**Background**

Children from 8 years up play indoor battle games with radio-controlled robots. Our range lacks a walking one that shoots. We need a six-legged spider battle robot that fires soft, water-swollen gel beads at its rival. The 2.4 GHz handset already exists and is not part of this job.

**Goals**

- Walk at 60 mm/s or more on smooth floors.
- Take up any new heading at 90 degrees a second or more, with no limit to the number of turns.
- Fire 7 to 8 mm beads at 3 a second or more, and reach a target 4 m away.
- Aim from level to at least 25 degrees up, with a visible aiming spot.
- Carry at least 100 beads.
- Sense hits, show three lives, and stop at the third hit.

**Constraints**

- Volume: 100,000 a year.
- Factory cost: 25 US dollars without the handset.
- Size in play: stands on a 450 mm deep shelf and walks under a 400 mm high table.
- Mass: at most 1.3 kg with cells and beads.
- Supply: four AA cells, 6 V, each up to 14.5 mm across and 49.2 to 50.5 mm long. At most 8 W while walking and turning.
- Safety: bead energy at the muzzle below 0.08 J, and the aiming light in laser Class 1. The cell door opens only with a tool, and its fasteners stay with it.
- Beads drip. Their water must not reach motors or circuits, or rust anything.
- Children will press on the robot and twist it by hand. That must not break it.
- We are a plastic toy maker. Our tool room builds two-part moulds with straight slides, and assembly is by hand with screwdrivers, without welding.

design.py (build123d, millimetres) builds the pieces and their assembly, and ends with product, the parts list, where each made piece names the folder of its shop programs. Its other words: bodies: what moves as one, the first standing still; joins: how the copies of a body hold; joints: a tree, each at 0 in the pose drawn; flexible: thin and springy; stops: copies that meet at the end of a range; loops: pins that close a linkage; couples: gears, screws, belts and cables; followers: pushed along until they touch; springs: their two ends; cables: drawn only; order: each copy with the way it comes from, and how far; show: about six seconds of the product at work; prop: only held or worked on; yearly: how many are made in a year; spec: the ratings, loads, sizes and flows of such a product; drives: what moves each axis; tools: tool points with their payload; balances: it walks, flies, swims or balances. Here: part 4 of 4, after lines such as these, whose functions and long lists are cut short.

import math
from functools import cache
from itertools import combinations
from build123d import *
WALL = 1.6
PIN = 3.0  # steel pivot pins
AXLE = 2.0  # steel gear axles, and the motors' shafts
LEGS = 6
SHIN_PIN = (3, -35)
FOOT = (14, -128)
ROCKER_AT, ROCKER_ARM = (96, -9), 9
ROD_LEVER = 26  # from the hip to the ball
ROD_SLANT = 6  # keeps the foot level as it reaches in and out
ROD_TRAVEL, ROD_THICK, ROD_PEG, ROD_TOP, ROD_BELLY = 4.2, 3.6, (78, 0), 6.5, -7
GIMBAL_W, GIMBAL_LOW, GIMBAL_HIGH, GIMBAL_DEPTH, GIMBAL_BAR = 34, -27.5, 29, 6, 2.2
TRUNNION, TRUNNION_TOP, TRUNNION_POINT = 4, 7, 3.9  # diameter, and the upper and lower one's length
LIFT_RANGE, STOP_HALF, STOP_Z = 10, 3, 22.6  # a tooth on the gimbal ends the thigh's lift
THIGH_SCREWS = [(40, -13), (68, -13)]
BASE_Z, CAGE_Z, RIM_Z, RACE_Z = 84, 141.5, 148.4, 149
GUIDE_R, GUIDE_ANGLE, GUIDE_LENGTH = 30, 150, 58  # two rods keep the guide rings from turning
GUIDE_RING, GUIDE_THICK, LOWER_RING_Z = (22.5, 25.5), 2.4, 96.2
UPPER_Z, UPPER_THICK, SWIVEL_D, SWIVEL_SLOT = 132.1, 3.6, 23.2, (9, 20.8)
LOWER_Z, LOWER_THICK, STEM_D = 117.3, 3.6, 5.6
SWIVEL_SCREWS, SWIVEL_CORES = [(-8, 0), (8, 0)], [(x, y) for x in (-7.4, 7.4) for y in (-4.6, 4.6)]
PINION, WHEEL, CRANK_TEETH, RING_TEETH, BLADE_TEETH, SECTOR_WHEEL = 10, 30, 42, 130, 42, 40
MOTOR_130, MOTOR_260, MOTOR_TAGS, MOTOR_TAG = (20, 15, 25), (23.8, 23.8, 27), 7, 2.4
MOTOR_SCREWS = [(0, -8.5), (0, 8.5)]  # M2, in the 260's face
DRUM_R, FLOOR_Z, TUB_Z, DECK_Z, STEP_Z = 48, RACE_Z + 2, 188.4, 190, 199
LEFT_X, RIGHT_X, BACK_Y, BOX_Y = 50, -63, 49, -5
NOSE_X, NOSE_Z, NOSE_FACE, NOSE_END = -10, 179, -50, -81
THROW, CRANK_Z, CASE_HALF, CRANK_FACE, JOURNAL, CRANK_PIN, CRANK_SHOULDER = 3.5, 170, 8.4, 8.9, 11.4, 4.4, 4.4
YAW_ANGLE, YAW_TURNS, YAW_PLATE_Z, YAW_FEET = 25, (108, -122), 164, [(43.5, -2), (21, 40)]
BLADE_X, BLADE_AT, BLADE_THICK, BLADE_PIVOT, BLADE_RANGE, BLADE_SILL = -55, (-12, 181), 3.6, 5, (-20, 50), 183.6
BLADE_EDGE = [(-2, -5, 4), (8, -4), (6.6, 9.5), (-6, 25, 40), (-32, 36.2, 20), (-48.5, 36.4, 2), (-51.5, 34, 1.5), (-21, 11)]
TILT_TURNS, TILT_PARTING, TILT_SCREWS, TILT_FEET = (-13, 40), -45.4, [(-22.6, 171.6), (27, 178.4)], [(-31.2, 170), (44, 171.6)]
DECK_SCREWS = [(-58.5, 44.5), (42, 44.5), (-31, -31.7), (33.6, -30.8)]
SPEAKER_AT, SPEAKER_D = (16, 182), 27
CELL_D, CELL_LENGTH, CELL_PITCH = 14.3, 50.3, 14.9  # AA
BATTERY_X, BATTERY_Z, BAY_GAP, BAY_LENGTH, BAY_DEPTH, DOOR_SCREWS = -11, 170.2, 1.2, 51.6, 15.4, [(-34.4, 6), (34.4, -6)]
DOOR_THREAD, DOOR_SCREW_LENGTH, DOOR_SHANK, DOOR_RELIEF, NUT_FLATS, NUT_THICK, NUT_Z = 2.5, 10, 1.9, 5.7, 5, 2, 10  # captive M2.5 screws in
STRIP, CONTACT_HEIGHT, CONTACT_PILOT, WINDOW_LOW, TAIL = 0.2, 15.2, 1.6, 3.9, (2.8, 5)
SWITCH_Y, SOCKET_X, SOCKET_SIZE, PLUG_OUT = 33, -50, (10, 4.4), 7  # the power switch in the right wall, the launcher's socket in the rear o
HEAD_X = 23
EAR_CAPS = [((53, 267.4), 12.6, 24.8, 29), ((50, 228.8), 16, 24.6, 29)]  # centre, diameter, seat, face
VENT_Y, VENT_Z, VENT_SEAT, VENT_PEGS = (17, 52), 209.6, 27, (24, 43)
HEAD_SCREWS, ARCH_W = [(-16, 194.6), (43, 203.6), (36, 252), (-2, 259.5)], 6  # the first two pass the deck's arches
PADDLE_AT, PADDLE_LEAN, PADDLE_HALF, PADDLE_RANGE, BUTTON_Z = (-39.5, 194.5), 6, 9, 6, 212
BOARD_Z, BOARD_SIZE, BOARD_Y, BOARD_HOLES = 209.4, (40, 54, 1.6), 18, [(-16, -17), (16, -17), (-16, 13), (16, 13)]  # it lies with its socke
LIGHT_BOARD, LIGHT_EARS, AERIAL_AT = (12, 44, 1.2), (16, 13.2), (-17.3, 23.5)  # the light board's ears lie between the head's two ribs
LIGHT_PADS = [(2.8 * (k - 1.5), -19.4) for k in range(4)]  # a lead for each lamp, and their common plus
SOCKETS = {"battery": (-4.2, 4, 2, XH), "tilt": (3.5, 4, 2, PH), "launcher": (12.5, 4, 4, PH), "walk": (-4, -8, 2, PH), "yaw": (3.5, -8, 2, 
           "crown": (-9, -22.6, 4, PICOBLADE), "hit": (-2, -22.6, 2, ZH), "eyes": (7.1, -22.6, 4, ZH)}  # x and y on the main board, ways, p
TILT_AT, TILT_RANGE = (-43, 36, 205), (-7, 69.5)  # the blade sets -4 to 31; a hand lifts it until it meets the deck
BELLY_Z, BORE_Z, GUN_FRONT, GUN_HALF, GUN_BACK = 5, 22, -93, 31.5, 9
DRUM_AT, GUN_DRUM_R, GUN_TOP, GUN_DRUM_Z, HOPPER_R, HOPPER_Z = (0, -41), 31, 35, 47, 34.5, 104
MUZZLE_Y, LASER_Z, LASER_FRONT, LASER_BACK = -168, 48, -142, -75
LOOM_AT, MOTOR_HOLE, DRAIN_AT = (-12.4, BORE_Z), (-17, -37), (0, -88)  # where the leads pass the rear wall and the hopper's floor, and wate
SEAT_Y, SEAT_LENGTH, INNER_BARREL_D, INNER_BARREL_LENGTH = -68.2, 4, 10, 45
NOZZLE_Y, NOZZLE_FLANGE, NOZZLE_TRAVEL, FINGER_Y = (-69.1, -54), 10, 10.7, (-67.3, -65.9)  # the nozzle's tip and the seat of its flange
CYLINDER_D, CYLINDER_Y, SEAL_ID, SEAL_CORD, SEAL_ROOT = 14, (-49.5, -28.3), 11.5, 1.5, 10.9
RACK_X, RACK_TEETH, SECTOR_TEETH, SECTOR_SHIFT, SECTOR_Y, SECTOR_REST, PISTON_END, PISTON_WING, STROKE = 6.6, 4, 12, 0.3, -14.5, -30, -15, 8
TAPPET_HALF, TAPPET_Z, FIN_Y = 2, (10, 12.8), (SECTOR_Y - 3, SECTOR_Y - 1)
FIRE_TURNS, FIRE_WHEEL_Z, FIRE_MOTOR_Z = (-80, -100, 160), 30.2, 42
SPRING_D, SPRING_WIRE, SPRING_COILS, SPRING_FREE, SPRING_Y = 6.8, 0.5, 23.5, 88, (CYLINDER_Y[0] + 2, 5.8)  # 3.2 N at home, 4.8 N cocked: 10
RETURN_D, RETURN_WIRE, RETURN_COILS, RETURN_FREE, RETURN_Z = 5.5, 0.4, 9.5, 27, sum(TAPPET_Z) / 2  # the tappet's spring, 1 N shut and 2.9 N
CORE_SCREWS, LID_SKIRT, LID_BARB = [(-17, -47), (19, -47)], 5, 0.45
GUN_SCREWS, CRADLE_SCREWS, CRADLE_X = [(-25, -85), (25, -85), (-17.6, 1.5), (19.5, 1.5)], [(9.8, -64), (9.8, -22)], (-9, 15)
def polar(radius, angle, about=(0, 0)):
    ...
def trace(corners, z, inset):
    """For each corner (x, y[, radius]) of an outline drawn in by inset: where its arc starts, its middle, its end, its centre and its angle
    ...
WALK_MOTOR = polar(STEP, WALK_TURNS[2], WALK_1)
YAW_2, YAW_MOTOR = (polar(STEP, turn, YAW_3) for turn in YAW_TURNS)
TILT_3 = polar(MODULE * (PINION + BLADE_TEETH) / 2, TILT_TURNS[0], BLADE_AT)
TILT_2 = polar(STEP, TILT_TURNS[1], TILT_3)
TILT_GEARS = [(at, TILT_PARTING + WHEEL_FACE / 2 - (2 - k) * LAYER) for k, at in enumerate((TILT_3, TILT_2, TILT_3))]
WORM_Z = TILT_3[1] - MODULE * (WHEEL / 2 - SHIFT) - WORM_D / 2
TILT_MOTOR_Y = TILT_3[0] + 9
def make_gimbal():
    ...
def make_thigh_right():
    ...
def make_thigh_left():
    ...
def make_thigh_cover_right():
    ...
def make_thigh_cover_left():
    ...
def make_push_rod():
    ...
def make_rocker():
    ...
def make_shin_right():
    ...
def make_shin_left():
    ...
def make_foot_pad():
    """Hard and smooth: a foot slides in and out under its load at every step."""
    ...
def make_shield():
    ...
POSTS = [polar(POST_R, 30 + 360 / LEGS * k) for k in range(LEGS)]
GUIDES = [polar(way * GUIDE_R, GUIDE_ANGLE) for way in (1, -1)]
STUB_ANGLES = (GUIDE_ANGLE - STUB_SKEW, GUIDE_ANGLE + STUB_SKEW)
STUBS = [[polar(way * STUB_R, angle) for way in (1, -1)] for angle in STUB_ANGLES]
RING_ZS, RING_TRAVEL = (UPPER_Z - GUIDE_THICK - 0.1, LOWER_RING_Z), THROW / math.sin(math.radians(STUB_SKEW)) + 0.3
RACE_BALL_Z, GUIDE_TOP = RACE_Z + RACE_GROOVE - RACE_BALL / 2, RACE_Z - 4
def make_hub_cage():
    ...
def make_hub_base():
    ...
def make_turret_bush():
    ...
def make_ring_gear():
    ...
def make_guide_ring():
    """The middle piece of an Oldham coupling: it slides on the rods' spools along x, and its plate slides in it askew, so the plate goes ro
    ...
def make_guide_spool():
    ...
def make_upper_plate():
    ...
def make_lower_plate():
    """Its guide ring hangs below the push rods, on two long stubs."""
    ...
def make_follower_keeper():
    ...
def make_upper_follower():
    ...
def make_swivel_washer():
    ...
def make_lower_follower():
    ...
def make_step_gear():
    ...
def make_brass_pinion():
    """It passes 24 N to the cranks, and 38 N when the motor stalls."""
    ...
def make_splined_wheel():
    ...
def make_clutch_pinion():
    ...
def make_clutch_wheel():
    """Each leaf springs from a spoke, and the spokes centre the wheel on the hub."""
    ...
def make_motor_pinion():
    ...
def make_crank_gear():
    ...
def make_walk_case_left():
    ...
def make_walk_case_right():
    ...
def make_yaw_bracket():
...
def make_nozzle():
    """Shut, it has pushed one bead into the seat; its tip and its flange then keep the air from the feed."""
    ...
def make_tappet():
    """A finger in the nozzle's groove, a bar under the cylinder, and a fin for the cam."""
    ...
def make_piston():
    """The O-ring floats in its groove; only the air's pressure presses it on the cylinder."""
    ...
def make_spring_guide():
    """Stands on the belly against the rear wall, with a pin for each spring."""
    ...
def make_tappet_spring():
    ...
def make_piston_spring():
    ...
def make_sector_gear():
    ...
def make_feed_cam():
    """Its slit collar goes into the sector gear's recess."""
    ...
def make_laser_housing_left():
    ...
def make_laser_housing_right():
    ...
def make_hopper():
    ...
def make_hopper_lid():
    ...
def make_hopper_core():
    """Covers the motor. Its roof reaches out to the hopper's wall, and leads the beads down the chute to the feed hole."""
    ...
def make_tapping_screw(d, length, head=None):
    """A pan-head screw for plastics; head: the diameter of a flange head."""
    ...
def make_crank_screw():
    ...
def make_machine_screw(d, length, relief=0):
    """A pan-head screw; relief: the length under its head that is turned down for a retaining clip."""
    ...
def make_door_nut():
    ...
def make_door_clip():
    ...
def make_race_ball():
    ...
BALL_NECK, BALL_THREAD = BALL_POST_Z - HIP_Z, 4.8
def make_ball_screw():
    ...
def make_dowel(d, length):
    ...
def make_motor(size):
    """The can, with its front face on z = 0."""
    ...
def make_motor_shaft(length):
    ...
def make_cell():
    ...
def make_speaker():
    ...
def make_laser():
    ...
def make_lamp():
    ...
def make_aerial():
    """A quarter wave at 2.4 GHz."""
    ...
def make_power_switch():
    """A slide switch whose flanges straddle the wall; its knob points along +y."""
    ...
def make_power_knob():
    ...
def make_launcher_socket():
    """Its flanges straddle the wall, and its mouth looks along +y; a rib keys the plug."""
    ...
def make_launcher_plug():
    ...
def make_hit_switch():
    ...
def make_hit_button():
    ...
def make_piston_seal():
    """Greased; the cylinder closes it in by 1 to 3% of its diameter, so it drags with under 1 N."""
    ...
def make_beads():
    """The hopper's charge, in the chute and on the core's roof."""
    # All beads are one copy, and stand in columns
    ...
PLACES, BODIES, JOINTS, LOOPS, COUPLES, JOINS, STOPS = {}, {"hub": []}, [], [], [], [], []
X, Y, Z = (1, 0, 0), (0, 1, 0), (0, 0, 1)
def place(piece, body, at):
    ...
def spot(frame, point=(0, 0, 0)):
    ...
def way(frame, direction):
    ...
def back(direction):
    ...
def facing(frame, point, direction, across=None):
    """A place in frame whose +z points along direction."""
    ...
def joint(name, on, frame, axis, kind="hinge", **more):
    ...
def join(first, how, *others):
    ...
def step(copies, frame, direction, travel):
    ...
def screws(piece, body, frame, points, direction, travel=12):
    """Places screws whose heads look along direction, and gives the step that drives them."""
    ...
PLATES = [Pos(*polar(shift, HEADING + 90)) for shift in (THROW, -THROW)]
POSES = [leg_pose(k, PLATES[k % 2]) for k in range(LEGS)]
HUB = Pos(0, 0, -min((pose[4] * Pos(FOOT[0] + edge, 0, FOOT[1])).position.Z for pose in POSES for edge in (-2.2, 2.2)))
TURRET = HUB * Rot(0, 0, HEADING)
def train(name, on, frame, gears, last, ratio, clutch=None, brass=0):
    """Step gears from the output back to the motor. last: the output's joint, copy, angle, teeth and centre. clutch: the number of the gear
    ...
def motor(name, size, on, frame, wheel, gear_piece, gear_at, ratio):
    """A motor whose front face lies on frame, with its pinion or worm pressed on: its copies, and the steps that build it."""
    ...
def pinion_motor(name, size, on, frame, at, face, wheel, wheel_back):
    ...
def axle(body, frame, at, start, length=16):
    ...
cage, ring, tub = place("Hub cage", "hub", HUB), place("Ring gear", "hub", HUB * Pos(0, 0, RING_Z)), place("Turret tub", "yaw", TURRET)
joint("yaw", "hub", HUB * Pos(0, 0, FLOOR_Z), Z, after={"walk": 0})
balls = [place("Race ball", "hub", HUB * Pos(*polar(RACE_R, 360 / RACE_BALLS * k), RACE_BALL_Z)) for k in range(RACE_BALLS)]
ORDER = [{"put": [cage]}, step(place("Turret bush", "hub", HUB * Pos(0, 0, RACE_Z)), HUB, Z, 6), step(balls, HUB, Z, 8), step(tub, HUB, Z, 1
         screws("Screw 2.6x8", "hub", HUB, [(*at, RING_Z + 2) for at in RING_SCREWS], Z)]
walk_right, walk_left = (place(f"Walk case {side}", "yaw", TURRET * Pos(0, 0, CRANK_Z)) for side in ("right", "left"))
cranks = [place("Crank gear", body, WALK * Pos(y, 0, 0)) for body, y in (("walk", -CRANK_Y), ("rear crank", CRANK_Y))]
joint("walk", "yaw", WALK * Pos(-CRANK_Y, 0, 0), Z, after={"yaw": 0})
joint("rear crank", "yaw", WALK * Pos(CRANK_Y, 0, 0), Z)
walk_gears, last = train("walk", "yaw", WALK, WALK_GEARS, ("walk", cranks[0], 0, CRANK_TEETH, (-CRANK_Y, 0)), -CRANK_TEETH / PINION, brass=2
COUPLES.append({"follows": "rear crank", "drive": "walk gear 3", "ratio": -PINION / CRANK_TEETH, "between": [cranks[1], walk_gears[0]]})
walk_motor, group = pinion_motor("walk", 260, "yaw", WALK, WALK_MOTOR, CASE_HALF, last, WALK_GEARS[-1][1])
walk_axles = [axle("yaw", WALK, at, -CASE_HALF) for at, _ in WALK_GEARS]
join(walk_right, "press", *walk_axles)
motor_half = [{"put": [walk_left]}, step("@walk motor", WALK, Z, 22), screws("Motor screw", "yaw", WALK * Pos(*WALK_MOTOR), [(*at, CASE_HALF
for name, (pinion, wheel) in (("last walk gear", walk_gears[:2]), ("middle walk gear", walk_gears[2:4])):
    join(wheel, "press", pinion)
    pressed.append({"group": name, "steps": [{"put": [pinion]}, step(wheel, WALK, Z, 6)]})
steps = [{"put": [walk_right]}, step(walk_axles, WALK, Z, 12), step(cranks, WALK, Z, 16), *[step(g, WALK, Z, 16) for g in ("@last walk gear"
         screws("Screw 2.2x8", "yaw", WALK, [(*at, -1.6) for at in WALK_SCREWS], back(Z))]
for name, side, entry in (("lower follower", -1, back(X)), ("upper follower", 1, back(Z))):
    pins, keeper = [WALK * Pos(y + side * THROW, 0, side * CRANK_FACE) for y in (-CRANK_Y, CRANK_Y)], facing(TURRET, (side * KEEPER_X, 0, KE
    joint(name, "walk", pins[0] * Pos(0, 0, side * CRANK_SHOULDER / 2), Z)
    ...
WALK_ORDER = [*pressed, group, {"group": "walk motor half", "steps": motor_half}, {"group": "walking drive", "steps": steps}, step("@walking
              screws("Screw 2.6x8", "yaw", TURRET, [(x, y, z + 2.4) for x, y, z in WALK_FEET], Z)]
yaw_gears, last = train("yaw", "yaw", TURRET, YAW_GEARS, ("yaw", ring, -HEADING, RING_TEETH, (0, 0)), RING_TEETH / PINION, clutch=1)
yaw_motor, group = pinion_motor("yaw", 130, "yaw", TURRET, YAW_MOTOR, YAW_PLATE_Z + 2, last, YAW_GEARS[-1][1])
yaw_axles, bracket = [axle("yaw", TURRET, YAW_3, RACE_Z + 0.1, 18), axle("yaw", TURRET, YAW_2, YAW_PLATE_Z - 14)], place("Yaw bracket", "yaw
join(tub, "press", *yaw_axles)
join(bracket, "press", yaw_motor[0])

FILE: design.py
ORDER += [group, step(yaw_axles, HUB, Z, 45), *[step(g, HUB, Z, 45) for g in yaw_gears], step(bracket, HUB, Z, 40),
          screws("Screw 2.6x8", "yaw", TURRET, [(*at, YAW_PLATE_Z + 2) for at in YAW_FEET], Z), step("@yaw motor", HUB, Z, 40), *WALK_ORDER]

# Tilt drive
TILT = facing(TURRET, (0, 0, 0), X, Y)
BLADE = TURRET * Pos(BLADE_X, *BLADE_AT)
tilt_right, tilt_left, blade = place("Tilt case right", "yaw", TURRET), place("Tilt case left", "yaw", TURRET), place("Lift blade", "elevate", BLADE)
joint("elevate", "yaw", BLADE, back(X), range=list(BLADE_RANGE))
tilt_gears, last = train("tilt", "yaw", TILT, TILT_GEARS, ("elevate", blade, 0, BLADE_TEETH, BLADE_AT), BLADE_TEETH / PINION, clutch=1)
WORM = facing(TURRET, (TILT_PARTING, TILT_3[0], WORM_Z), back(Y), Z) * Rot(0, 0, (last[2] + 90) * WHEEL)
tilt_motor, group = motor("tilt", 130, "yaw", facing(TURRET, (TILT_PARTING, TILT_MOTOR_Y, WORM_Z), back(Y), X), last, "Worm", WORM, WHEEL)
tilt_axles = [axle("yaw", TILT, at, TILT_OUTER + 0.2, 18) for at in (TILT_3, TILT_2)]
join(tilt_right, "press", *tilt_axles)
steps = [{"put": [tilt_right]}, step(tilt_axles, TILT, Z, 16), step(blade, TILT, Z, 16), *[step(g, TILT, Z, 20) for g in tilt_gears], step("@tilt motor", TILT, Z, 24), step(tilt_left, TILT, Z, 20),
         screws("Screw 2.2x8", "yaw", TILT, [(*at, TILT_PARTING + 1.6) for at in TILT_SCREWS], Z)]
ORDER += [group, {"group": "tilt drive", "steps": steps}, step("@tilt drive", HUB, Z, 45), screws("Screw 2.6x8", "yaw", TURRET, [(TILT_PARTING, y, z + 2.4) for y, z in TILT_FEET], Z)]

# Tripod plates
TRIPODS, ring_steps = ("upper plate", "lower plate"), []
ALONG_RODS = Vector(polar(1, GUIDE_ANGLE))
for k, (name, hanger, plate) in enumerate(zip(TRIPODS, ("upper follower", "lower follower"), PLATES)):
    guide, height, askew = name.replace("plate", "guide ring"), RING_ZS[k] + GUIDE_THICK / 2, Vector(polar(1, STUB_ANGLES[k]))
    slid = -ALONG_RODS.cross(plate.position).Z / ALONG_RODS.cross(askew).Z
    ring_at = HUB * plate * Pos(askew * slid) * Pos(0, 0, height) * Rot(0, 0, GUIDE_ANGLE) * Rot(180 * k, 0, 0)
    joint(name, hanger, HUB * plate * Pos(0, 0, (UPPER_Z + UPPER_THICK / 2, LOWER_Z + LOWER_THICK / 2)[k]), Z)
    joint(guide, name, Pos(ring_at.position), tuple(askew), "slide", range=[-RING_TRAVEL - slid, RING_TRAVEL - slid])
    ring_steps.append([{"put": [place(name.capitalize(), name, HUB * plate)]}, step(place("Guide ring", guide, ring_at), HUB, back(Z), 8),
                       screws("Flange screw 2.2x6.5", name, HUB * plate, [(*at, RING_ZS[k] - 0.15) for at in STUBS[k]], back(Z))])
    for n, at in enumerate(GUIDES, 1):
        spool = f"{guide} spool {n}"
        joint(spool, "hub", HUB * Pos(*at, height), Z, "slide", range=[-THROW, THROW])
        LOOPS.append({"between": [guide, spool], "type": "slot", "at": spot(HUB, (*at, height)), "axis": Z, "along": list(ALONG_RODS)})
        ring_steps[-1].append(step(place("Guide spool", spool, HUB * Pos(*at, height)), HUB, tuple(Vector(at).normalized()), 15))
SWIVEL = TURRET * Pos(0, THROW, UPPER_Z - 2.1)
guides = [place("Guide rod", "hub", HUB * Pos(*at, GUIDE_TOP - GUIDE_LENGTH)) for at in GUIDES]
join(cage, "press", *guides)
ORDER += [*[{"group": name, "steps": steps} for name, steps in zip(TRIPODS, ring_steps)], step("@upper plate", HUB, back(Z), 60), step(place("Swivel washer", "upper follower", SWIVEL), HUB, back(Z), 55),
          screws("Screw 2.2x6.5", "upper follower", SWIVEL, [(*at, 0) for at in SWIVEL_SCREWS], back(Z)), step("@lower plate", HUB, back(Z), 45),
          screws("Flange screw 2.6x8", "lower follower", TURRET, [(0, -THROW, LOWER_Z - 2.3)], back(Z)), *[step(rod, HUB, back(Z), 65) for rod in guides]]

# Legs
# The linkage sets these ranges; the joints themselves have more room
SWING_RANGE, KNEE_RANGE = 13, 8
for k, pose in enumerate(POSES):
    gimbal_at, thigh_at, rod_at, rocker_at, shin_at = (HUB * at for at in pose)
    swing, lift, rod, rocker, knee = (f"{name} {k + 1}" for name in ("hip swing", "hip lift", "rod", "rocker", "knee"))
    swung = (Rot(0, 0, -360 / LEGS * k) * pose[0]).orientation.Z
    slid, bent = (pose[1].inverse() * pose[2]).position.X / math.cos(math.radians(ROD_SLANT)), -(pose[1].inverse() * pose[4]).orientation.Y
    slant = (math.cos(math.radians(ROD_SLANT)), 0, math.sin(math.radians(ROD_SLANT)))
    joint(swing, "hub", gimbal_at, Z, range=[-SWING_RANGE - swung, SWING_RANGE - swung])
    lifted = -(pose[0].inverse() * pose[1]).orientation.Y
    joint(lift, swing, thigh_at, back(Y), range=[-LIFT_RANGE - lifted, LIFT_RANGE - lifted])
    joint(rod, lift, rod_at, slant, "slide", range=[-ROD_TRAVEL - slid, ROD_TRAVEL - slid])
    joint(rocker, lift, rocker_at, Y)
    joint(knee, lift, shin_at, back(Y), range=[-KNEE_RANGE - bent, KNEE_RANGE - bent])
    ball = rod_at * Pos(-ROD_LEVER, 0, 0)
    LOOPS += [{"between": [rod, TRIPODS[k % 2]], "type": "ball", "at": spot(ball), "axis": Z},
              {"between": [rod, rocker], "type": "slot", "at": spot(rocker_at, (0, 0, ROCKER_ARM)), "axis": way(thigh_at, Y), "along": way(thigh_at, Z)},
              {"between": [rocker, knee], "type": "slot", "at": spot(shin_at, (SHIN_PIN[0], 0, SHIN_PIN[1])), "axis": way(thigh_at, Y), "along": way(rocker_at, Z)}]
    thighs, covers, shins = ([place(f"{piece} {side}", body, at) for side in ("right", "left")] for piece, body, at in (("Thigh", lift, thigh_at), ("Thigh cover", lift, thigh_at), ("Shin", knee, shin_at)))
    knee_pins = [place("Knee pin", knee, facing(shin_at, (x, -9, z), Y)) for x, z in ((0, 0), SHIN_PIN)]
    gimbal, hip_pin, shield = place("Gimbal", swing, gimbal_at), place("Hip pin", swing, facing(gimbal_at, (0, -GIMBAL_W / 2, 0), Y)), place("Leg shield", knee, shin_at)
    for thigh, cover in zip(thighs, covers):
        join(cover, "snap", thigh)
    join(shins[0], "glue", shins[1])
    join(shield, "snap", *shins)
    join(gimbal, "press", hip_pin)
    STOPS.append({"joint": lift, "at": LIFT_RANGE - lifted, "between": [thighs[0], gimbal]})
    steps = [{"put": thighs[:1]}, step(place("Rocker", rocker, rocker_at), thigh_at, Y, 14), step(place("Push rod", rod, rod_at), thigh_at, Y, 14), step(thighs[1], thigh_at, Y, 14),
             screws("Screw 2.2x6.5", lift, thigh_at, [(x, 1.6, z) for x, z in THIGH_SCREWS], Y), step(shins[0], thigh_at, back(Y), 14), step(knee_pins, thigh_at, Y, 22),
             step(place("Foot pad", knee, shin_at * Pos(FOOT[0], 0, FOOT[1])), thigh_at, Y, 12), step(shins[1], thigh_at, Y, 14), step(covers[0], thigh_at, back(Y), 18),
             step(covers[1], thigh_at, Y, 18), step(shield, shin_at, X, 30), step(gimbal, gimbal_at, back(X), 40), step(hip_pin, gimbal_at, Y, 36)]
    ORDER += [{"group": f"leg {k + 1}", "steps": steps}, {"put": [f"@leg {k + 1}"], "path": [[0, 0, -TRUNNION_TOP], [*polar(60, 360 / LEGS * k), 0]]},
              screws("Ball screw", TRIPODS[k % 2], Pos(*spot(ball)), [(0, 0, BALL_NECK)], back(Z))]
ORDER += [step(place("Hub base", "hub", HUB), HUB, back(Z), 15), screws("Screw 2.6x8", "hub", HUB, [(*at, BASE_Z - 2) for at in POSTS], back(Z))]


# Battery box, switch, speaker and nose gun
BAY_AT = facing(TURRET, (BATTERY_X, BACK_Y + BAY_GAP, BATTERY_Z), Y, back(X))
battery_box = place("Battery box", "yaw", BAY_AT)
contacts = [place(piece, "yaw", facing(BAY_AT, (k * CELL_PITCH, end * BAY_LENGTH / 2, WALL), (0, -end, 0), (end, 0, 0)))
            for piece, k, end in (("End contact", -1.5, 1), ("End contact", 1.5, 1), ("Bridge contact", 0, 1), ("Bridge contact", -1, -1), ("Bridge contact", 1, -1))]
nuts = [place("Door nut", "yaw", BAY_AT * Pos(*at, NUT_Z)) for at in DOOR_SCREWS]
join(battery_box, "press", *nuts)
SWITCH, SOCKET = TURRET * Pos(RIGHT_X, SWITCH_Y, TUB_Z - 2.25) * Rot(0, 0, 90), TURRET * Pos(SOCKET_X, BACK_Y, TUB_Z - SOCKET_SIZE[1] / 2 - 0.05)
socket = place("Launcher socket", "yaw", SOCKET)
power = [place("Power switch", "yaw", SWITCH), place("Power knob", "power", SWITCH)]
joint("power", "yaw", SWITCH, X, "slide", range=[-2, 0], holds_by=power[::-1])  # the switch's own detent
panel, speaker = place("Side panel", "yaw", TURRET), place("Speaker", "yaw", facing(TURRET, (LEFT_X - 0.3, *SPEAKER_AT), back(X)))
join(panel, "glue", speaker, tub)
NOSE = TURRET * Pos(NOSE_X, NOSE_END, NOSE_Z)
nose = [place(f"Nose gun {side}", "yaw", NOSE) for side in ("right", "left")]
deck = place("Turret deck", "yaw", TURRET)
ORDER += [{"group": "nose gun", "steps": [{"put": nose[:1]}, step(nose[1], NOSE, X, 12), screws("Screw 2.2x6.5", "yaw", NOSE, [(7.6, *NOSE_SCREW)], X)]}, step("@nose gun", HUB, Z, 30),
          step(power, HUB, Z, 10), step(socket, HUB, Z, 10), step(deck, HUB, Z, 40), screws("Screw 2.6x8", "yaw", TURRET, [(*at, DECK_Z) for at in DECK_SCREWS], Z),
          {"group": "speaker panel", "steps": [{"put": [panel]}, step(speaker, TURRET, back(X), 8)]}, step("@speaker panel", TURRET, X, 10),
          {"group": "battery box", "steps": [{"put": [battery_box]}, step(nuts, BAY_AT, back(Z), 16), step(contacts, BAY_AT, Z, 24)]}, step("@battery box", BAY_AT, Z, 10),
          screws("Screw 2.2x6.5", "yaw", BAY_AT, [(*at, 0.4) for at in BAY_SCREWS], Z)]

# Head
HEAD = TURRET * Pos(HEAD_X, 0, 0)
BOARD, LIGHTS, BUTTON = HEAD * Pos(0, BOARD_Y, BOARD_Z + BOARD_SIZE[2]) * Rot(0, 180, 0), HEAD * CROWN.location * Pos(0, 0, -2.25 - LIGHT_BOARD[2]), facing(HEAD, (0, BUTTON_Y, BUTTON_Z), back(Y), X)
board, aerial = place("Main board", "yaw", BOARD), place("Aerial", "yaw", facing(BOARD, (*AERIAL_AT, 0), back(Z)))
join(board, "solder", aerial)
ORDER += [{"group": "main board", "steps": [{"put": [board]}, step(aerial, HUB, Z, 5)]}, step("@main board", HUB, Z, 10), screws("Screw 2.2x6.5", "yaw", BOARD, [(*at, 0) for at in BOARD_HOLES], back(Z))]
heads, halves, vents = [], [], []
for name, side in (("left", 1), ("right", -1)):
    out, flip = (side, 0, 0), lambda v: (side * v.X, v.Y, v.Z)
    jaw = facing(HEAD, flip(JAW.origin), flip(JAW.z_dir), flip(JAW.x_dir))
    heads.append(place(f"Head {name}", "yaw", HEAD))
    trim = [place(f"{which} ear cap", "yaw", facing(HEAD, (side * seat, *at), out)) for which, (at, _, seat, _) in zip(("Upper", "Lower"), EAR_CAPS)]
    vents.append(place(f"Vent {name}", "yaw", facing(HEAD, (side * VENT_SEAT, 0, VENT_Z), out, Y)))
    strip = place("Jaw strip", "yaw", jaw)
    join(heads[-1], "glue", *trim, vents[-1], strip)
    halves.append([{"put": heads[-1:]}, step(trim, HEAD, out, 8), step(strip, jaw, Z, 8)])
visor, eye_lens, paddle = place("Visor", "yaw", HEAD), place("Eye lens", "yaw", HEAD), place("Hit paddle", "paddle", HEAD * PADDLE)
lamps = [place("Eye lamp", "yaw", facing(HEAD, (x, -4, z), back(Y), X)) for x, z in EYE_LAMPS]
hit = [place("Hit switch", "yaw", BUTTON), place("Hit button", "hit button", BUTTON)]
join(eye_lens, "glue", visor, *lamps)
joint("paddle", "yaw", HEAD * PADDLE, back(X), range=[0, PADDLE_RANGE], holds_by="load")  # a hit moves it, and the switch's spring brings it back
joint("hit button", "yaw", BUTTON, back(Z), "slide", range=[0, 1.8])
halves[0] += [step(piece, HEAD, back(X), 30) for piece in ("@visor", place("Crown lens", "yaw", HEAD * CROWN.location), place("Light board", "yaw", LIGHTS))]
halves[0] += [{"put": [paddle], "path": [way(HEAD, (-3, 0, 0)), way(HEAD, (0, -20, 0))]}, {"put": hit, "path": [way(HEAD, (-5, 0, 0)), way(HEAD, (0, 0, -30))]}]
ORDER += [{"group": "visor", "steps": [{"put": [visor]}, step(eye_lens, HEAD, Y, 45), step(lamps, HEAD, Y, 25)]}, {"group": "left face", "steps": halves[0]}, {"group": "right face", "steps": halves[1]},
          step("@left face", HEAD, X, 55), {"put": ["@right face"], "path": [way(HEAD, (-20.5, 0, 0)), [0, 0, 100]]},
          screws("Screw 2.2x8", "yaw", HEAD, [(-WALL - (ARCH_W / 2 + 0.1) * (k < 2), *at) for k, at in enumerate(HEAD_SCREWS)], back(X), 34), step(vents[0], HEAD, X, 8),
          {"put": vents[1:], "path": [way(HEAD, (-6, 0, 0)), [0, 0, 90]]}]


def resting_tilt():
    """The launcher's angle when its belly lies on the blade's crest."""
    angles = []
    for start, middle, _, centre, turn in trace(BLADE_EDGE, 0, 0):
        ahead, up = TILT_AT[1] - BLADE_AT[0] - centre.X, BLADE_AT[1] + centre.Y - TILT_AT[2]
        angles.append(math.atan2(up, ahead) + math.asin(((start - centre).length - BELLY_Z) / math.hypot(ahead, up)))
    return math.degrees(max(angles))


# Launcher
TILTED = resting_tilt()
GUN = TURRET * Pos(*TILT_AT) * Rot(-TILTED, 0, 0)
joint("tilt", "yaw", GUN, back(X), range=[limit - TILTED for limit in TILT_RANGE])
gun_bottom, gun_top, cradle, breech, hopper, lid, core = (place(piece, "tilt", GUN) for piece in ("Launcher bottom", "Launcher top", "Cradle", "Breech", "Hopper", "Hopper lid", "Hopper core"))
barrel, guide = place("Barrel", "tilt", facing(GUN, (0, GUN_FRONT, BORE_Z), back(Y), X)), place("Spring guide", "tilt", facing(GUN, (0, SPRING_Y[1] + 1.5, BORE_Z), back(Y), X))
piston, seal = place("Piston", "piston", GUN), place("Piston seal", "piston", facing(GUN, (0, CYLINDER_Y[0] + 1.3 + SEAL_CORD / 2, BORE_Z), Y))
spring = place("Piston spring", "tilt", facing(GUN, (0, SPRING_Y[0], BORE_Z), Y))
joint("piston", "tilt", GUN * Pos(0, CYLINDER_Y[0], BORE_Z), Y, "slide", range=[0, STROKE])
nozzle, tappet, tappet_spring = place("Nozzle", "tappet", GUN), place("Tappet", "tappet", GUN), place("Tappet spring", "tilt", facing(GUN, (0, FIN_Y[1], RETURN_Z), Y))
joint("tappet", "tilt", GUN * Pos(0, SADDLE_Y[1], RETURN_Z), Y, "slide", range=[0, NOZZLE_TRAVEL], after={"piston": STROKE})
bead_seat, inner_barrel = (place(piece, "tilt", facing(GUN, (0, y, BORE_Z), back(Y))) for piece, y in (("Bead seat", SEAT_Y), ("Inner barrel", SEAT_Y - SEAT_LENGTH)))
SECTOR = GUN * Pos(*SECTOR_AT, FIRE_WHEEL_Z) * Rot(0, 0, SECTOR_REST)
sector, feed_cam = place("Sector gear", "fire", SECTOR), place("Feed cam", "fire", SECTOR * Pos(0, 0, -FIRE_WHEEL_Z))
joint("fire", "tilt", SECTOR, back(Z))
fire_gears, last = train("fire", "tilt", GUN, FIRE_GEARS, ("fire", sector, SECTOR_REST, SECTOR_WHEEL, SECTOR_AT), SECTOR_WHEEL / PINION)
fire_motor, group = pinion_motor("fire", 130, "tilt", GUN, FIRE_MOTOR, FIRE_MOTOR_Z, last, FIRE_GEARS[-1][1])
fire_axles = [axle("tilt", GUN, at, foot - 6, length) for (at, foot, _), length in zip(FIRE_AXLES, (28, 16, 16))]
sights, laser = [place(f"Laser housing {side}", "tilt", GUN) for side in ("left", "right")], place("Laser", "tilt", facing(GUN, (0, LASER_FRONT + 1.65, LASER_Z), Y))
tilt_pin = place("Tilt pin", "yaw", facing(TURRET * Pos(*TILT_AT), (sum(CRADLE_X) / 2 - 15, 0, 0), X))
join(gun_bottom, "press", *fire_axles)
join(gun_top, "press", fire_motor[0])
join(gun_top, "glue", hopper)
join(sights[0], "glue", sights[1], gun_top)
join(hopper, "snap", lid)
join(beads := place("Gel beads", "tilt", GUN), "rests", core)  # the beads lie loose, on the core and on each other
join(deck, "press", tilt_pin)
join(breech, "press", inner_barrel)
join(socket, "press", launcher_plug := place("Launcher plug", "yaw", SOCKET))
pump = [{"put": [breech]}, step(bead_seat, GUN, back(Y), 22), step(inner_barrel, GUN, back(Y), 18), step(nozzle, GUN, Y, 45), step(tappet, GUN, back(Z), 10), step("@piston", GUN, Y, 25),
        step([spring, tappet_spring], GUN, Y, 55), step(guide, GUN, Y, 28), step(barrel, GUN, back(Y), 32)]
# The motor and the laser are wired into the upper shell while it lies open
upper_shell = [{"put": [gun_top]}, step("@fire motor", GUN, Z, 22), step("@laser sight", GUN, Z, 20), step(hopper, GUN, Z, 30), step(core, GUN, Z, 60),
               screws("Stainless screw 2.2x6.5", "tilt", GUN, [(*at, GUN_DRUM_Z - WALL) for at in CORE_SCREWS], back(Z), 30)]
ORDER += [group, {"group": "piston", "steps": [{"put": [piston]}, step(seal, GUN, back(Y), 8)]}, {"group": "air pump", "steps": pump},
          {"group": "laser sight", "steps": [{"put": sights[:1]}, step(laser, GUN, back(X), 12), step(sights[1], GUN, back(X), 12)]}, {"group": "upper shell", "steps": upper_shell},
          {"group": "launcher", "steps": [{"put": [gun_bottom]}, step(fire_axles, GUN, Z, 10), step("@air pump", GUN, Z, 30), *[step(g, GUN, Z, 30) for g in (feed_cam, sector, *fire_gears)], step("@upper shell", GUN, Z, 26),
                                          screws("Stainless screw 2.2x8", "tilt", GUN, [(*at, BORE_Z - WALL) for at in GUN_SCREWS], back(Z)), step(cradle, GUN, back(Z), 8),
                                          screws("Stainless screw 2.2x8", "tilt", GUN, [(*at, BELLY_Z - WALL) for at in CRADLE_SCREWS], back(Z))]},
          step("@launcher", GUN, Z, 110), step(tilt_pin, TURRET, back(X), 34), step(launcher_plug, TURRET, Y, 10), step(beads, GUN, Z, 60), step(lid, GUN, Z, 8)]

# Cells and their door
cells = [place("Cell", "yaw", facing(BAY_AT, ((k - 1.5) * CELL_PITCH, (-1) ** k * CELL_LENGTH / 2, WALL + CELL_D / 2), (0, (-1) ** (k + 1), 0))) for k in range(4)]
DOOR = BAY_AT * Pos(0, 0, BAY_TOP)
door, door_screws = place("Battery door", "yaw", DOOR), screws("Door screw", "yaw", DOOR, [(*at, WALL) for at in DOOR_SCREWS], Z)
clips = [place("Door clip", "yaw", DOOR * Pos(x, y, -0.55) * Rot(0, 0, 180 * (x > 0))) for x, y in DOOR_SCREWS]
for clip, screw in zip(clips, door_screws["put"]):
    join(clip, "snap", screw)
ORDER += [step(cells, BAY_AT, Z, 20), {"group": "door", "steps": [{"put": [door]}, door_screws, *[step(clip, DOOR, (x / abs(x), 0, 0), 6) for clip, (x, _) in zip(clips, DOOR_SCREWS)]]}, step("@door", DOOR, Z, 12)]


# ---- Wiring
WIRE_D, WIRE_BEND = 1, 4
WIRES = []


def wire(colour, corners):
    """A wire in straight runs between corners (body, frame, point), with rounded bends."""
    bodies, points, through = [c[0] for c in corners], [Vector(spot(*c[1:])) for c in corners], []
    for k, (a, b) in enumerate(zip(points, points[1:])):
        run, ease = (b - a).normalized(), min(WIRE_BEND, 0.45 * (b - a).length)
        through += [[bodies[k], spot(Pos(a + run * ease * (k > 0))), list(run)], [bodies[k + 1], spot(Pos(b - run * ease * (k + 2 < len(points)))), list(run)]]
    WIRES.append({"d": WIRE_D, "finish": f"{colour} plastic", "through": through})


def plug(name, pin, *corners):
    """From a pin of a socket on the main board, up through its plug and on along corners in the turret."""
    x, y, ways, pitch = SOCKETS[name]
    x, y = HEAD_X - (x + pitch * (pin - (ways + 1) / 2)), BOARD_Y + y
    return in_turret((x, y, BOARD_Z + BOARD_SIZE[2]), (x, y, corners[0]), *corners[1:])


def round_board(side, y, top):
    """Over the main board's left (1) or right (-1) edge, and down through the deck."""
    hole = HEAD_X + (21.4 if side > 0 else -11)
    return top, (HEAD_X + side * 17.5, y, top), (HEAD_X + side * 21.4, y, 214), (HEAD_X + side * 21.4, y, 203), *[(hole, y, 202)] * (side < 0)


def across(lane, y):
    """From the deck's right hole, round the front of the walking drive to its other side."""
    front, z = -2.5 + 1.2 * (lane // 3), 196.6 - 1.2 * (lane % 3)
    return (HEAD_X - 11, y, z), (HEAD_X - 11 - 0.4 * (lane // 3), front, z), (-17 + 1.2 * (lane // 3), front, z), (-17 + 1.2 * (lane // 3), 24, z)


def in_turret(*corners):
    return [("yaw", TURRET, at) for at in corners]


def in_gun(*corners):
    return [("tilt", GUN, at) for at in corners]


for pin, colour, s in ((1, "red", -1), (2, "black", 1)):
    tag, y, z = CASE_HALF + MOTOR_260[2] + MOTOR_TAG, WALK_MOTOR[0] + MOTOR_TAGS * s, CRANK_Z + WALK_MOTOR[1]
    wire(colour, plug("walk", pin, *round_board(1, 22.4 + 0.6 * s, 223), (HEAD_X + 21.4, 22.4 + 0.6 * s, 196.4), (42, y, 192), (42, y, z), (tag, y, z)))
    x, y, tag = YAW_MOTOR[0] + MOTOR_TAGS * s, YAW_MOTOR[1], YAW_PLATE_Z + 2 + MOTOR_130[2] + MOTOR_TAG
    wire(colour, plug("yaw", pin, *round_board(1, 17.2 + 0.6 * s, 224.2), (HEAD_X + 21.4, 17.2 + 0.6 * s, 196.4), (x, y, 196.4), (x, y, tag)))
    wire(colour, plug("speaker", pin, *round_board(1, 19.8 + 0.6 * s, 225.4), (HEAD_X + 21.4, 19.8 + 0.6 * s, 191), (LEFT_X - 3, 18 + 2 * s, 190)))
    x, y = TILT_PARTING + MOTOR_TAGS * s, TILT_MOTOR_END + 6
    wire(colour, plug("tilt", pin, *round_board(-1, 18.4 + 0.6 * s, 223), *across(3 + pin, 18.4 + 0.6 * s), (-30, y - 4 + s, 181), (x, y - 4 + s, 181), (x, y, 176), (x, y, WORM_Z), (x, TILT_MOTOR_END + MOTOR_TAG, WORM_Z)))
    wire(colour, plug("hit", pin, 223, (HEAD_X - s, -16, 223), (HEAD_X - s, -18, BUTTON_Z), (HEAD_X - s, BUTTON_Y + 5, BUTTON_Z)))
    for k, (x, z) in enumerate(EYE_LAMPS):
        wire(colour, plug("eyes", pin + 2 * k, 222, (HEAD_X + x - 1.2 * s, 6, z - 7), (HEAD_X + x - 1.2 * s, 6, z), (HEAD_X + x - 1.2 * s, 0, z)))
    for k, t in enumerate((-1, 1)):
        number = pin + 2 * k
        x, y, z = SOCKET_X + 2 * number - 5, 19 + 1.2 * number, TUB_Z - SOCKET_SIZE[1] / 2
        wire(colour, plug("launcher", number, *round_board(-1, y, 222), *across(number - 1, y), (x, 33, 191), (x, 35, z), (x, BACK_Y - 7, z)))
        u, v = LOOM_AT[0] + 0.6 * s, LOOM_AT[1] + LOOM_GRIP / 4 * t
        loop = in_turret((x, BACK_Y + PLUG_OUT, z), (x, 66, z), (SOCKET_X - 2 + 0.6 * s, 73 + 0.6 * t, 204))
        inside = in_gun((u, 28, v), (u, -10, v), (u - 4, -24, v))
        if k:
            inside += in_gun((u - 4, -79.6, v), (u - 1, -80.4 + 0.6 * s, 31), (0, -80.4 + 0.6 * s, 31), (0, -80.4 + 0.6 * s, LASER_Z + 0.6 * s), (0, LASER_FRONT + 13.65, LASER_Z + 0.6 * s))
        else:
            x, y, tag = MOTOR_HOLE[0], MOTOR_HOLE[1] - 0.6 * s, FIRE_MOTOR[0] + MOTOR_TAGS * s
            inside += in_gun((x, y, v + 5), (x, y, 72.4), (tag, y, 72.4), (tag, FIRE_MOTOR[1], FIRE_MOTOR_Z + MOTOR_130[2] + MOTOR_TAG))
        wire(colour, loop + inside)
for pin, (x, y) in enumerate(reversed(LIGHT_PADS), 1):
    wire("black" if pin > 1 else "red", plug("crown", pin, 224, (HEAD_X + x, 8, 240), (HEAD_X + x, 10.6, 252)) + [("yaw", LIGHTS, (x, y, 0))])
TAIL_AT, SWITCH_TAG = (BACK_Y + BAY_GAP + WALL - 4.4, BATTERY_Z + BAY_LENGTH / 2 - STRIP), (RIGHT_X + 7, TUB_Z - 2.25)
wire("red", in_turret((CONTACT_XS[0], *TAIL_AT), (CONTACT_XS[0], SWITCH_Y, TAIL_AT[1]), (-50, SWITCH_Y, 194), (-52, SWITCH_Y, SWITCH_TAG[1]), (SWITCH_TAG[0], SWITCH_Y, SWITCH_TAG[1])))

wire("red", plug("battery", 1, *round_board(-1, 16.6, 224.2), *across(6, 16.6), (-46, SWITCH_Y - 2, 188), (-50, SWITCH_Y - 2, SWITCH_TAG[1]), (SWITCH_TAG[0], SWITCH_Y - 2, SWITCH_TAG[1])))
wire("black", plug("battery", 2, *round_board(-1, 25, 224.2), (HEAD_X - 11, 25, 196.4), (19, 25, 196.4), (19, 42, 196.4), (CONTACT_XS[1], 42, 196.4), (CONTACT_XS[1], *TAIL_AT)))


def copies(name, piece):
    return [at * piece for at in PLACES[name]]


if __name__ == "__main__":
    assembly = Compound(children=[
        *copies("Hub cage", make_hub_cage()),  # Hub cage
        *copies("Hub base", make_hub_base()),  # Hub base
        *copies("Ring gear", make_ring_gear()),  # Ring gear
        *copies("Turret bush", make_turret_bush()),  # Turret bush
        *copies("Upper plate", make_upper_plate()),  # Upper plate
        *copies("Lower plate", make_lower_plate()),  # Lower plate
        *copies("Upper follower", make_upper_follower()),  # Upper follower
        *copies("Lower follower", make_lower_follower()),  # Lower follower
        *copies("Guide spool", make_guide_spool()),  # Guide spool
        *copies("Guide ring", make_guide_ring()),  # Guide ring
        *copies("Follower keeper", make_follower_keeper()),  # Follower keeper
        *copies("Swivel washer", make_swivel_washer()),  # Swivel washer
        *copies("Gimbal", make_gimbal()),  # Gimbal
        *copies("Thigh right", make_thigh_right()),  # Thigh right
        *copies("Thigh left", make_thigh_left()),  # Thigh left
        *copies("Thigh cover right", make_thigh_cover_right()),  # Thigh cover right
        *copies("Thigh cover left", make_thigh_cover_left()),  # Thigh cover left
        *copies("Push rod", make_push_rod()),  # Push rod
        *copies("Rocker", make_rocker()),  # Rocker
        *copies("Shin right", make_shin_right()),  # Shin right
        *copies("Shin left", make_shin_left()),  # Shin left
        *copies("Foot pad", make_foot_pad()),  # Foot pad
        *copies("Leg shield", make_shield()),  # Leg shield
        *copies("Turret tub", make_turret_tub()),  # Turret tub
        *copies("Step gear", make_step_gear()),  # Step gear
        *copies("Brass pinion", make_brass_pinion()),  # Brass pinion
        *copies("Splined wheel", make_splined_wheel()),  # Splined wheel
        *copies("Clutch pinion", make_clutch_pinion()),  # Clutch pinion
        *copies("Clutch wheel", make_clutch_wheel()),  # Clutch wheel
        *copies("Motor pinion", make_motor_pinion()),  # Motor pinion
        *copies("Crank gear", make_crank_gear()),  # Crank gear
        *copies("Walk case right", make_walk_case_right()),  # Walk case right
        *copies("Walk case left", make_walk_case_left()),  # Walk case left
        *copies("Yaw bracket", make_yaw_bracket()),  # Yaw bracket
        *copies("Tilt case right", make_tilt_case_right()),  # Tilt case right
        *copies("Tilt case left", make_tilt_case_left()),  # Tilt case left
        *copies("Lift blade", make_lift_blade()),  # Lift blade
        *copies("Worm", make_worm()),  # Worm
        *copies("Turret deck", make_turret_deck()),  # Turret deck
        *copies("Side panel", make_side_panel()),  # Side panel
        *copies("Nose gun left", make_nose_gun_left()),  # Nose gun left
        *copies("Nose gun right", make_nose_gun_right()),  # Nose gun right
        *copies("Battery box", make_battery_box()),  # Battery box
        *copies("Battery door", make_battery_door()),  # Battery door
        *copies("Bridge contact", make_bridge_contact()),  # Bridge contact
        *copies("End contact", make_end_contact()),  # End contact
        *copies("Head left", make_head_left()),  # Head left
        *copies("Head right", make_head_right()),  # Head right
        *copies("Visor", make_visor()),  # Visor
        *copies("Eye lens", make_eye_lens()),  # Eye lens
        *copies("Crown lens", make_crown_lens()),  # Crown lens
        *copies("Upper ear cap", make_upper_ear_cap()),  # Upper ear cap
        *copies("Lower ear cap", make_lower_ear_cap()),  # Lower ear cap
        *copies("Vent left", make_vent_left()),  # Vent left
        *copies("Vent right", make_vent_right()),  # Vent right
        *copies("Jaw strip", make_jaw_strip()),  # Jaw strip
        *copies("Hit paddle", make_hit_paddle()),  # Hit paddle
        *copies("Main board", make_main_board()),  # Main board
        *copies("Light board", make_light_board()),  # Light board
        *copies("Launcher bottom", make_launcher_bottom()),  # Launcher bottom
        *copies("Launcher top", make_launcher_top()),  # Launcher top
        *copies("Cradle", make_cradle()),  # Cradle
        *copies("Barrel", make_barrel()),  # Barrel
        *copies("Breech", make_breech()),  # Breech
        *copies("Bead seat", make_bead_seat()),  # Bead seat
        *copies("Inner barrel", make_inner_barrel()),  # Inner barrel
        *copies("Nozzle", make_nozzle()),  # Nozzle
        *copies("Tappet", make_tappet()),  # Tappet
        *copies("Tappet spring", make_tappet_spring()),  # Tappet spring
        *copies("Feed cam", make_feed_cam()),  # Feed cam
        *copies("Piston", make_piston()),  # Piston
        *copies("Spring guide", make_spring_guide()),  # Spring guide
        *copies("Piston spring", make_piston_spring()),  # Piston spring
        *copies("Sector gear", make_sector_gear()),  # Sector gear
        *copies("Laser housing left", make_laser_housing_left()),  # Laser housing left
        *copies("Laser housing right", make_laser_housing_right()),  # Laser housing right
        *copies("Hopper", make_hopper()),  # Hopper
        *copies("Hopper lid", make_hopper_lid()),  # Hopper lid
        *copies("Hopper core", make_hopper_core()),  # Hopper core
        *copies("Motor 260", make_motor(MOTOR_260)),  # Motor 260
        *copies("Motor 260 shaft", make_motor_shaft(5.6)),  # Motor 260 shaft
        *copies("Motor 130", make_motor(MOTOR_130)),  # Motor 130
        *copies("Motor 130 shaft", make_motor_shaft(10.5)),  # Motor 130 shaft
        *copies("Axle 16", make_dowel(AXLE, 16)),  # Axle 16
        *copies("Axle 18", make_dowel(AXLE, 18)),  # Axle 18
        *copies("Axle 28", make_dowel(AXLE, 28)),  # Axle 28
        *copies("Tilt pin", make_dowel(PIN, 30)),  # Tilt pin
        *copies("Cell", make_cell()),  # Cell
        *copies("Speaker", make_speaker()),  # Speaker
        *copies("Laser", make_laser()),  # Laser
        *copies("Aerial", make_aerial()),  # Aerial
        *copies("Eye lamp", make_lamp()),  # Eye lamp
        *copies("Power switch", make_power_switch()),  # Power switch
        *copies("Power knob", make_power_knob()),  # Power knob
        *copies("Launcher socket", make_launcher_socket()),  # Launcher socket
        *copies("Launcher plug", make_launcher_plug()),  # Launcher plug
        *copies("Hit switch", make_hit_switch()),  # Hit switch
        *copies("Hit button", make_hit_button()),  # Hit button
        *copies("Piston seal", make_piston_seal()),  # Piston seal
        *copies("Gel beads", make_beads()),  # Gel beads
        *copies("Hip pin", make_dowel(PIN, GIMBAL_W)),  # Hip pin
        *copies("Knee pin", make_dowel(PIN, 18)),  # Knee pin
        *copies("Guide rod", make_dowel(PIN, GUIDE_LENGTH)),  # Guide rod
        *copies("Race ball", make_race_ball()),  # Race ball
        *copies("Screw 2.2x6.5", make_tapping_screw(2.2, 6.5)),  # Screw 2.2x6.5
        *copies("Stainless screw 2.2x6.5", make_tapping_screw(2.2, 6.5)),  # Stainless screw 2.2x6.5
        *copies("Screw 2.2x8", make_tapping_screw(2.2, 8)),  # Screw 2.2x8
        *copies("Stainless screw 2.2x8", make_tapping_screw(2.2, 8)),  # Stainless screw 2.2x8
        *copies("Screw 2.2x13", make_tapping_screw(2.2, 13)),  # Screw 2.2x13
        *copies("Screw 2.6x8", make_tapping_screw(2.6, 8)),  # Screw 2.6x8
        *copies("Crank screw", make_crank_screw()),  # Crank screw
        *copies("Flange screw 2.6x8", make_tapping_screw(2.6, 8, 7.5)),  # Flange screw 2.6x8
        *copies("Ball screw", make_ball_screw()),  # Ball screw
        *copies("Flange screw 2.2x6.5", make_tapping_screw(2.2, 6.5, 7)),  # Flange screw 2.2x6.5
        *copies("Motor screw", make_machine_screw(2, 4)),  # Motor screw
        *copies("Door screw", make_machine_screw(DOOR_THREAD, DOOR_SCREW_LENGTH, DOOR_RELIEF)),  # Door screw
        *copies("Door nut", make_door_nut()),  # Door nut
        *copies("Door clip", make_door_clip()),  # Door clip
    ])

GREY, RED, BLACK, WHITE = "#4b4c50 plastic", "#d8222a plastic", "#1c1c1e plastic", "white plastic"


def made(folder, material, finish, **more):
    return {"folder": folder, "material": material, "finish": finish, **more}


def special_screw(name, d, length, grams):
    return {"bought": name, "material": "steel", "finish": "zinc steel", "grams": grams, "threads": [{"male": True, "d": d, "pitch": -0.45 * d, "from": [0, 0, 0], "to": [0, 0, -length]}]}


product = {
    "name": "Six-legged battle walker with gel-bead launcher",
    "yearly": 100000,
    "pieces": {
        "Hub cage": made("hub_cage", "ABS", GREY),
        "Hub base": made("hub_base", "ABS", GREY),
        "Ring gear": made("ring_gear", "acetal (POM)", WHITE),
        "Turret bush": made("turret_bush", "acetal (POM)", WHITE),
        "Upper plate": made("upper_plate", "acetal (POM)", WHITE),
        "Lower plate": made("lower_plate", "acetal (POM)", WHITE),
        "Upper follower": made("upper_follower", "PA6-GF30", WHITE),
        "Lower follower": made("lower_follower", "PA6-GF30", WHITE),
        "Guide spool": made("guide_spool", "acetal (POM)", WHITE),
        "Guide ring": made("guide_ring", "PA6", WHITE),
        "Follower keeper": made("follower_keeper", "acetal (POM)", WHITE),
        "Swivel washer": made("swivel_washer", "PA6", WHITE),
        "Gimbal": made("gimbal", "ABS", GREY),
        "Thigh right": made("thigh_right", "ABS", GREY),
        "Thigh left": made("thigh_left", "ABS", GREY),
        "Thigh cover right": made("thigh_cover_right", "ABS", RED),
        "Thigh cover left": made("thigh_cover_left", "ABS", RED),
        "Push rod": made("push_rod", "acetal (POM)", WHITE),
        "Rocker": made("rocker", "acetal (POM)", WHITE),
        "Shin right": made("shin_right", "ABS", GREY),
        "Shin left": made("shin_left", "ABS", GREY),
        "Foot pad": made("foot_pad", "acetal (POM)", GREY),
        "Leg shield": made("leg_shield", "ABS", RED),
        "Turret tub": made("turret_tub", "ABS", GREY),
        "Step gear": made("step_gear", "acetal (POM)", WHITE),
        "Brass pinion": made("brass_pinion", "brass C360", "brass"),
        "Splined wheel": made("splined_wheel", "acetal (POM)", WHITE),
        "Clutch pinion": made("clutch_pinion", "PA6", WHITE),
        "Clutch wheel": made("clutch_wheel", "acetal (POM)", WHITE),
        "Motor pinion": made("motor_pinion", "acetal (POM)", WHITE),
        "Crank gear": made("crank_gear", "PBT-GF30", WHITE),
        "Walk case right": made("walk_case_right", "ABS", WHITE),
        "Walk case left": made("walk_case_left", "ABS", WHITE),
        "Yaw bracket": made("yaw_bracket", "ABS", WHITE),
        "Tilt case right": made("tilt_case_right", "ABS", BLACK),
        "Tilt case left": made("tilt_case_left", "ABS", BLACK),
        "Lift blade": made("lift_blade", "PA6", "#77787c plastic"),
        "Worm": made("worm", "brass C360", "brass"),
        "Turret deck": made("turret_deck", "ABS", GREY),
        "Side panel": made("side_panel", "ABS", GREY),
        "Nose gun left": made("nose_gun_left", "ABS", GREY),
        "Nose gun right": made("nose_gun_right", "ABS", GREY),
        "Battery box": made("battery_box", "ABS", GREY),
        "Battery door": made("battery_door", "ABS", GREY),
        "Bridge contact": made("bridge_contact", "stainless spring steel 301", "nickel", flexible=True),
        "End contact": made("end_contact", "stainless spring steel 301", "nickel", flexible=True),
        "Head left": made("head_left", "ABS", RED),
        "Head right": made("head_right", "ABS", RED),
        "Visor": made("visor", "ABS", BLACK),
        "Eye lens": made("eye_lens", "PC", "#b6f06a clear plastic"),
        "Crown lens": made("crown_lens", "PC", "#d9e070 clear plastic"),
        "Upper ear cap": made("upper_ear_cap", "ABS", BLACK),
        "Lower ear cap": made("lower_ear_cap", "ABS", BLACK),
        "Vent left": made("vent_left", "ABS", BLACK),
        "Vent right": made("vent_right", "ABS", BLACK),
        "Jaw strip": made("jaw_strip", "ABS", BLACK),
        "Hit paddle": made("hit_paddle", "PC", BLACK),
        "Main board": made("main_board", "FR4", "green solder mask"),
        "Light board": made("light_board", "FR4", "green solder mask"),
        "Launcher bottom": made("launcher_bottom", "ABS", GREY),
        "Launcher top": made("launcher_top", "ABS", GREY),
        "Cradle": made("cradle", "ABS", GREY),
        "Barrel": made("barrel", "ABS", GREY),
        "Breech": made("breech", "acetal (POM)", WHITE),
        "Bead seat": made("bead_seat", "TPE", BLACK),
        "Inner barrel": made("inner_barrel", "aluminium 6063-T6", "aluminium"),
        "Nozzle": made("nozzle", "PA6", WHITE),
        "Tappet": made("tappet", "PA6", WHITE),
        "Tappet spring": made("tappet_spring", "stainless steel 304", "stainless steel"),
        "Feed cam": made("feed_cam", "acetal (POM)", WHITE),
        "Piston": made("piston", "acetal (POM)", WHITE),
        "Spring guide": made("spring_guide", "acetal (POM)", WHITE),
        "Piston spring": made("piston_spring", "stainless steel 304", "stainless steel"),
        "Sector gear": made("sector_gear", "acetal (POM)", WHITE),
        "Laser housing left": made("laser_housing_left", "ABS", BLACK),
        "Laser housing right": made("laser_housing_right", "ABS", BLACK),
        "Hopper": made("hopper", "PC", "clear"),
        "Hopper lid": made("hopper_lid", "ABS", GREY),
        "Hopper core": made("hopper_core", "ABS", "#b4b6ba plastic"),
        "Motor 260": {"bought": "260 brushed motor 6 V 4 W with knurled shaft and suppression capacitor", "material": "steel", "finish": "zinc steel", "grams": 27,
                      "threads": [{"male": False, "d": 2, "pitch": 0.4, "from": [*at, 0], "to": [*at, -3.5]} for at in MOTOR_SCREWS]},
        "Motor 260 shaft": {"bought": "260 brushed motor 6 V 4 W with knurled shaft and suppression capacitor", "material": "steel", "finish": "zinc steel", "grams": 1},
        "Motor 130": {"bought": "130 brushed motor 6 V 1.5 W with knurled shaft and suppression capacitor", "material": "steel", "finish": "zinc steel", "grams": 16},
        "Motor 130 shaft": {"bought": "130 brushed motor 6 V 1.5 W with knurled shaft and suppression capacitor", "material": "steel", "finish": "zinc steel", "grams": 1},
        "Axle 16": {"bought": "stainless gear axle 2 x 16, one end knurled", "material": "stainless steel 304", "finish": "stainless steel", "grams": 0.4},
        "Axle 18": {"bought": "gear axle 2 x 18, one end knurled", "material": "steel", "finish": "zinc steel", "grams": 0.45},
        "Axle 28": {"bought": "stainless gear axle 2 x 28, one end knurled", "material": "stainless steel 304", "finish": "stainless steel", "grams": 0.7},
        "Tilt pin": {"bought": "hinge pin 3 x 30, one end knurled", "material": "steel", "finish": "zinc steel", "grams": 1.7},
        "Cell": {"bought": "CELL AA"},
        "Speaker": {"bought": "speaker 27 mm 32 ohm 0.5 W", "material": "steel", "finish": "black plastic", "grams": 5},
        "Laser": {"bought": "laser module 650 nm class 1, 3.3 V 20 mA, 6 x 12", "material": "brass", "finish": "brass", "grams": 1.5},
        "Aerial": {"bought": "tinned wire aerial 2.4 GHz, 1 x 31", "material": "copper", "finish": "tin", "grams": 0.2},
        "Eye lamp": {"bought": "LED 3", "finish": "#b6f06a clear plastic"},
        "Power switch": {"bought": "slide switch 6 V 3 A", "material": "steel", "finish": "zinc steel", "grams": 0.8},
        "Power knob": {"bought": "slide switch 6 V 3 A", "material": "PA6", "finish": "black plastic", "grams": 0.1},
        "Launcher socket": {"bought": "keyed panel socket, 4 ways at 2 mm, 2 A", "material": "PA6", "finish": "black plastic", "grams": 0.5},
        "Launcher plug": {"bought": "keyed plug with friction lock, 4 ways at 2 mm, 2 A", "material": "PA6", "finish": "black plastic", "grams": 0.4},
        "Hit switch": {"bought": "push switch 6 x 6, sprung 0.5 N, makes at 1.0 of 1.8 travel, 12 V 50 mA", "material": "PA6", "finish": "black plastic", "grams": 0.4},
        "Hit button": {"bought": "push switch 6 x 6, sprung 0.5 N, makes at 1.0 of 1.8 travel, 12 V 50 mA", "material": "PA6", "finish": "black plastic", "grams": 0.1},
        "Piston seal": {"bought": "ORING 11.5x1.5"},
        "Gel beads": {"bought": "gel beads 7 mm, one charge", "material": "hydrogel", "finish": "#ff9416 plastic", "grams": 33, "prop": True},
        "Hip pin": {"bought": "hinge pin 3 x 34, one end knurled", "material": "steel", "finish": "zinc steel", "grams": 1.9},
        "Knee pin": {"bought": "ISO2338 3x18"},
        "Guide rod": {"bought": "guide rod 3 x 58, one end knurled", "material": "steel", "finish": "zinc steel", "grams": 3.2},
        "Race ball": {"bought": "BALL 4"},
        "Screw 2.2x6.5": {"bought": "TAPPING 2.2x6.5"},
        "Stainless screw 2.2x6.5": {"bought": "TAPPING 2.2x6.5", "material": "stainless steel 304", "finish": "stainless steel"},
        "Screw 2.2x8": {"bought": "TAPPING 2.2x8"},
        "Stainless screw 2.2x8": {"bought": "TAPPING 2.2x8", "material": "stainless steel 304", "finish": "stainless steel"},
        "Screw 2.2x13": {"bought": "TAPPING 2.2x13"},
        "Screw 2.6x8": {"bought": "TAPPING 2.6x8"},
        "Crank screw": special_screw("shouldered tapping screw 2.6 x 7, shoulder 4.35 x 4.4", 2.6, 7, 1),
        "Flange screw 2.6x8": special_screw("flange-head tapping screw 2.6 x 8", 2.6, 8, 0.55),
        "Ball screw": special_screw("ball-head tapping screw 2.2 x 4.8, ball 5", 2.2, BALL_THREAD, 0.65),
        "Flange screw 2.2x6.5": special_screw("flange-head tapping screw 2.2 x 6.5", 2.2, 6.5, 0.4),
        "Motor screw": {"bought": "ISO7045 M2x4"},
        "Door screw": {"bought": "captive pan-head screw M2.5 x 10, shank relieved to 1.9", "material": "steel", "finish": "zinc steel", "grams": 0.5,
                       "threads": [{"male": True, "d": DOOR_THREAD, "pitch": 0.45, "from": [0, 0, -DOOR_RELIEF], "to": [0, 0, -DOOR_SCREW_LENGTH]}]},
        "Door nut": {"bought": "ISO4032 M2.5"},
        "Door clip": {"bought": "DIN6799 1.9", "flexible": True},
    },
    "bodies": BODIES,
    "joins": JOINS,
    "joints": JOINTS,
    "loops": LOOPS,
    "couples": COUPLES,
    "followers": [{"joint": "tilt", "between": [gun_bottom, blade], "toward": -1}, {"joint": "piston", "between": [piston, sector], "toward": -1},
                  {"joint": "tappet", "between": [tappet, feed_cam], "toward": -1}, {"joint": "hit button", "between": [hit[1], paddle], "toward": -1}],
    "springs": [{"copy": spring, "from": ["piston", spot(GUN, (0, SPRING_Y[0], BORE_Z))], "to": ["tilt", spot(GUN, (0, SPRING_Y[1], BORE_Z))]},
                {"copy": tappet_spring, "from": ["tappet", spot(GUN, (0, FIN_Y[1], RETURN_Z))], "to": ["tilt", spot(GUN, (0, SPRING_Y[1], RETURN_Z))]}],
    "stops": [{"joint": "piston", "at": 0, "between": [piston, breech]}, {"joint": "piston", "at": STROKE, "between": [piston, gun_bottom]},
              {"joint": "tappet", "at": 0, "between": [nozzle, breech]}, {"joint": "tappet", "at": NOZZLE_TRAVEL, "between": [tappet, breech]},
              {"joint": "paddle", "at": 0, "between": [paddle, deck]}, {"joint": "paddle", "at": PADDLE_RANGE, "between": [paddle, heads[0]]}, *STOPS],
    # Yaw and elevate peak where their clutches slip; walk and fire peak where their motors stall on the cells, and a fuse of their own then cuts them off.
    # No drive has a sensor: the player steers by eye, and the blade's range ends on the tub and on its case.
    "drives": [
        {"joint": "walk", "by": walk_motor[:2], "rated": 0.3, "peak": 0.48, "speed": 430},
        {"joint": "yaw", "by": yaw_motor[:2], "rated": 0.4, "peak": 0.63, "speed": 110},
        {"joint": "elevate", "by": tilt_motor[:2], "rated": 0.15, "peak": 0.21, "speed": 40},
        {"joint": "fire", "by": fire_motor[:2], "rated": 0.05, "peak": 0.12, "speed": 1200},
    ],
    "balances": True,
    "tools": [{"on": barrel, "at": spot(GUN, (0, MUZZLE_Y, BORE_Z)), "payload_kg": 0}],
    # Rails: four AA cells give 6 V through the slide switch, a 2 A resettable fuse and a guard against reversed cells (Q4, Q18); a low-dropout regulator, which rides out the motors' starts, makes 3.3 V, 0.15 A of it for controller, radio, lamps, laser and speaker.
    # Motors: walk (0.7 A, 1.9 A at the start), yaw and tilt (0.3 A, 1.2 A) each on an H-bridge of four 4 A transistors (Q6 to Q17), fire (0.5 A, 1.2 A) on Q5; each by its own pair of 2 A leads.
    # Each motor has a resettable fuse (F2 to F5) that holds its running current and opens when it stalls: 1 A for walk, 0.5 A for the others.
    # Speaker and laser hang on transistors Q1 and Q2, the three crown lamps on one each (Q3, Q19, Q20), the eye lamps on the 3.3 V rail, the hit switch on an input. The slide switch cuts all drives.
    # Cells, boards and motors all turn with the turret, so no wire crosses the yaw joint; the launcher's four wires hang in a loop behind its pivot, and plug into the turret's back.
    "cables": WIRES,
    "spec": {"grams": 1150, "volts": 6, "watts": 8},
    "order": ORDER,
    "show": [{"move": {"walk": 720, "yaw": 0}, "seconds": 2.4, "steady": True}, {"move": {"walk": 720, "yaw": 60, "elevate": 40}, "seconds": 1.2},
             {"move": {"walk": 720, "yaw": 60, "fire": 720}, "seconds": 0.8, "steady": True}, {"move": {"walk": 1080, "yaw": 0, "elevate": 0}, "seconds": 1.6}],
}
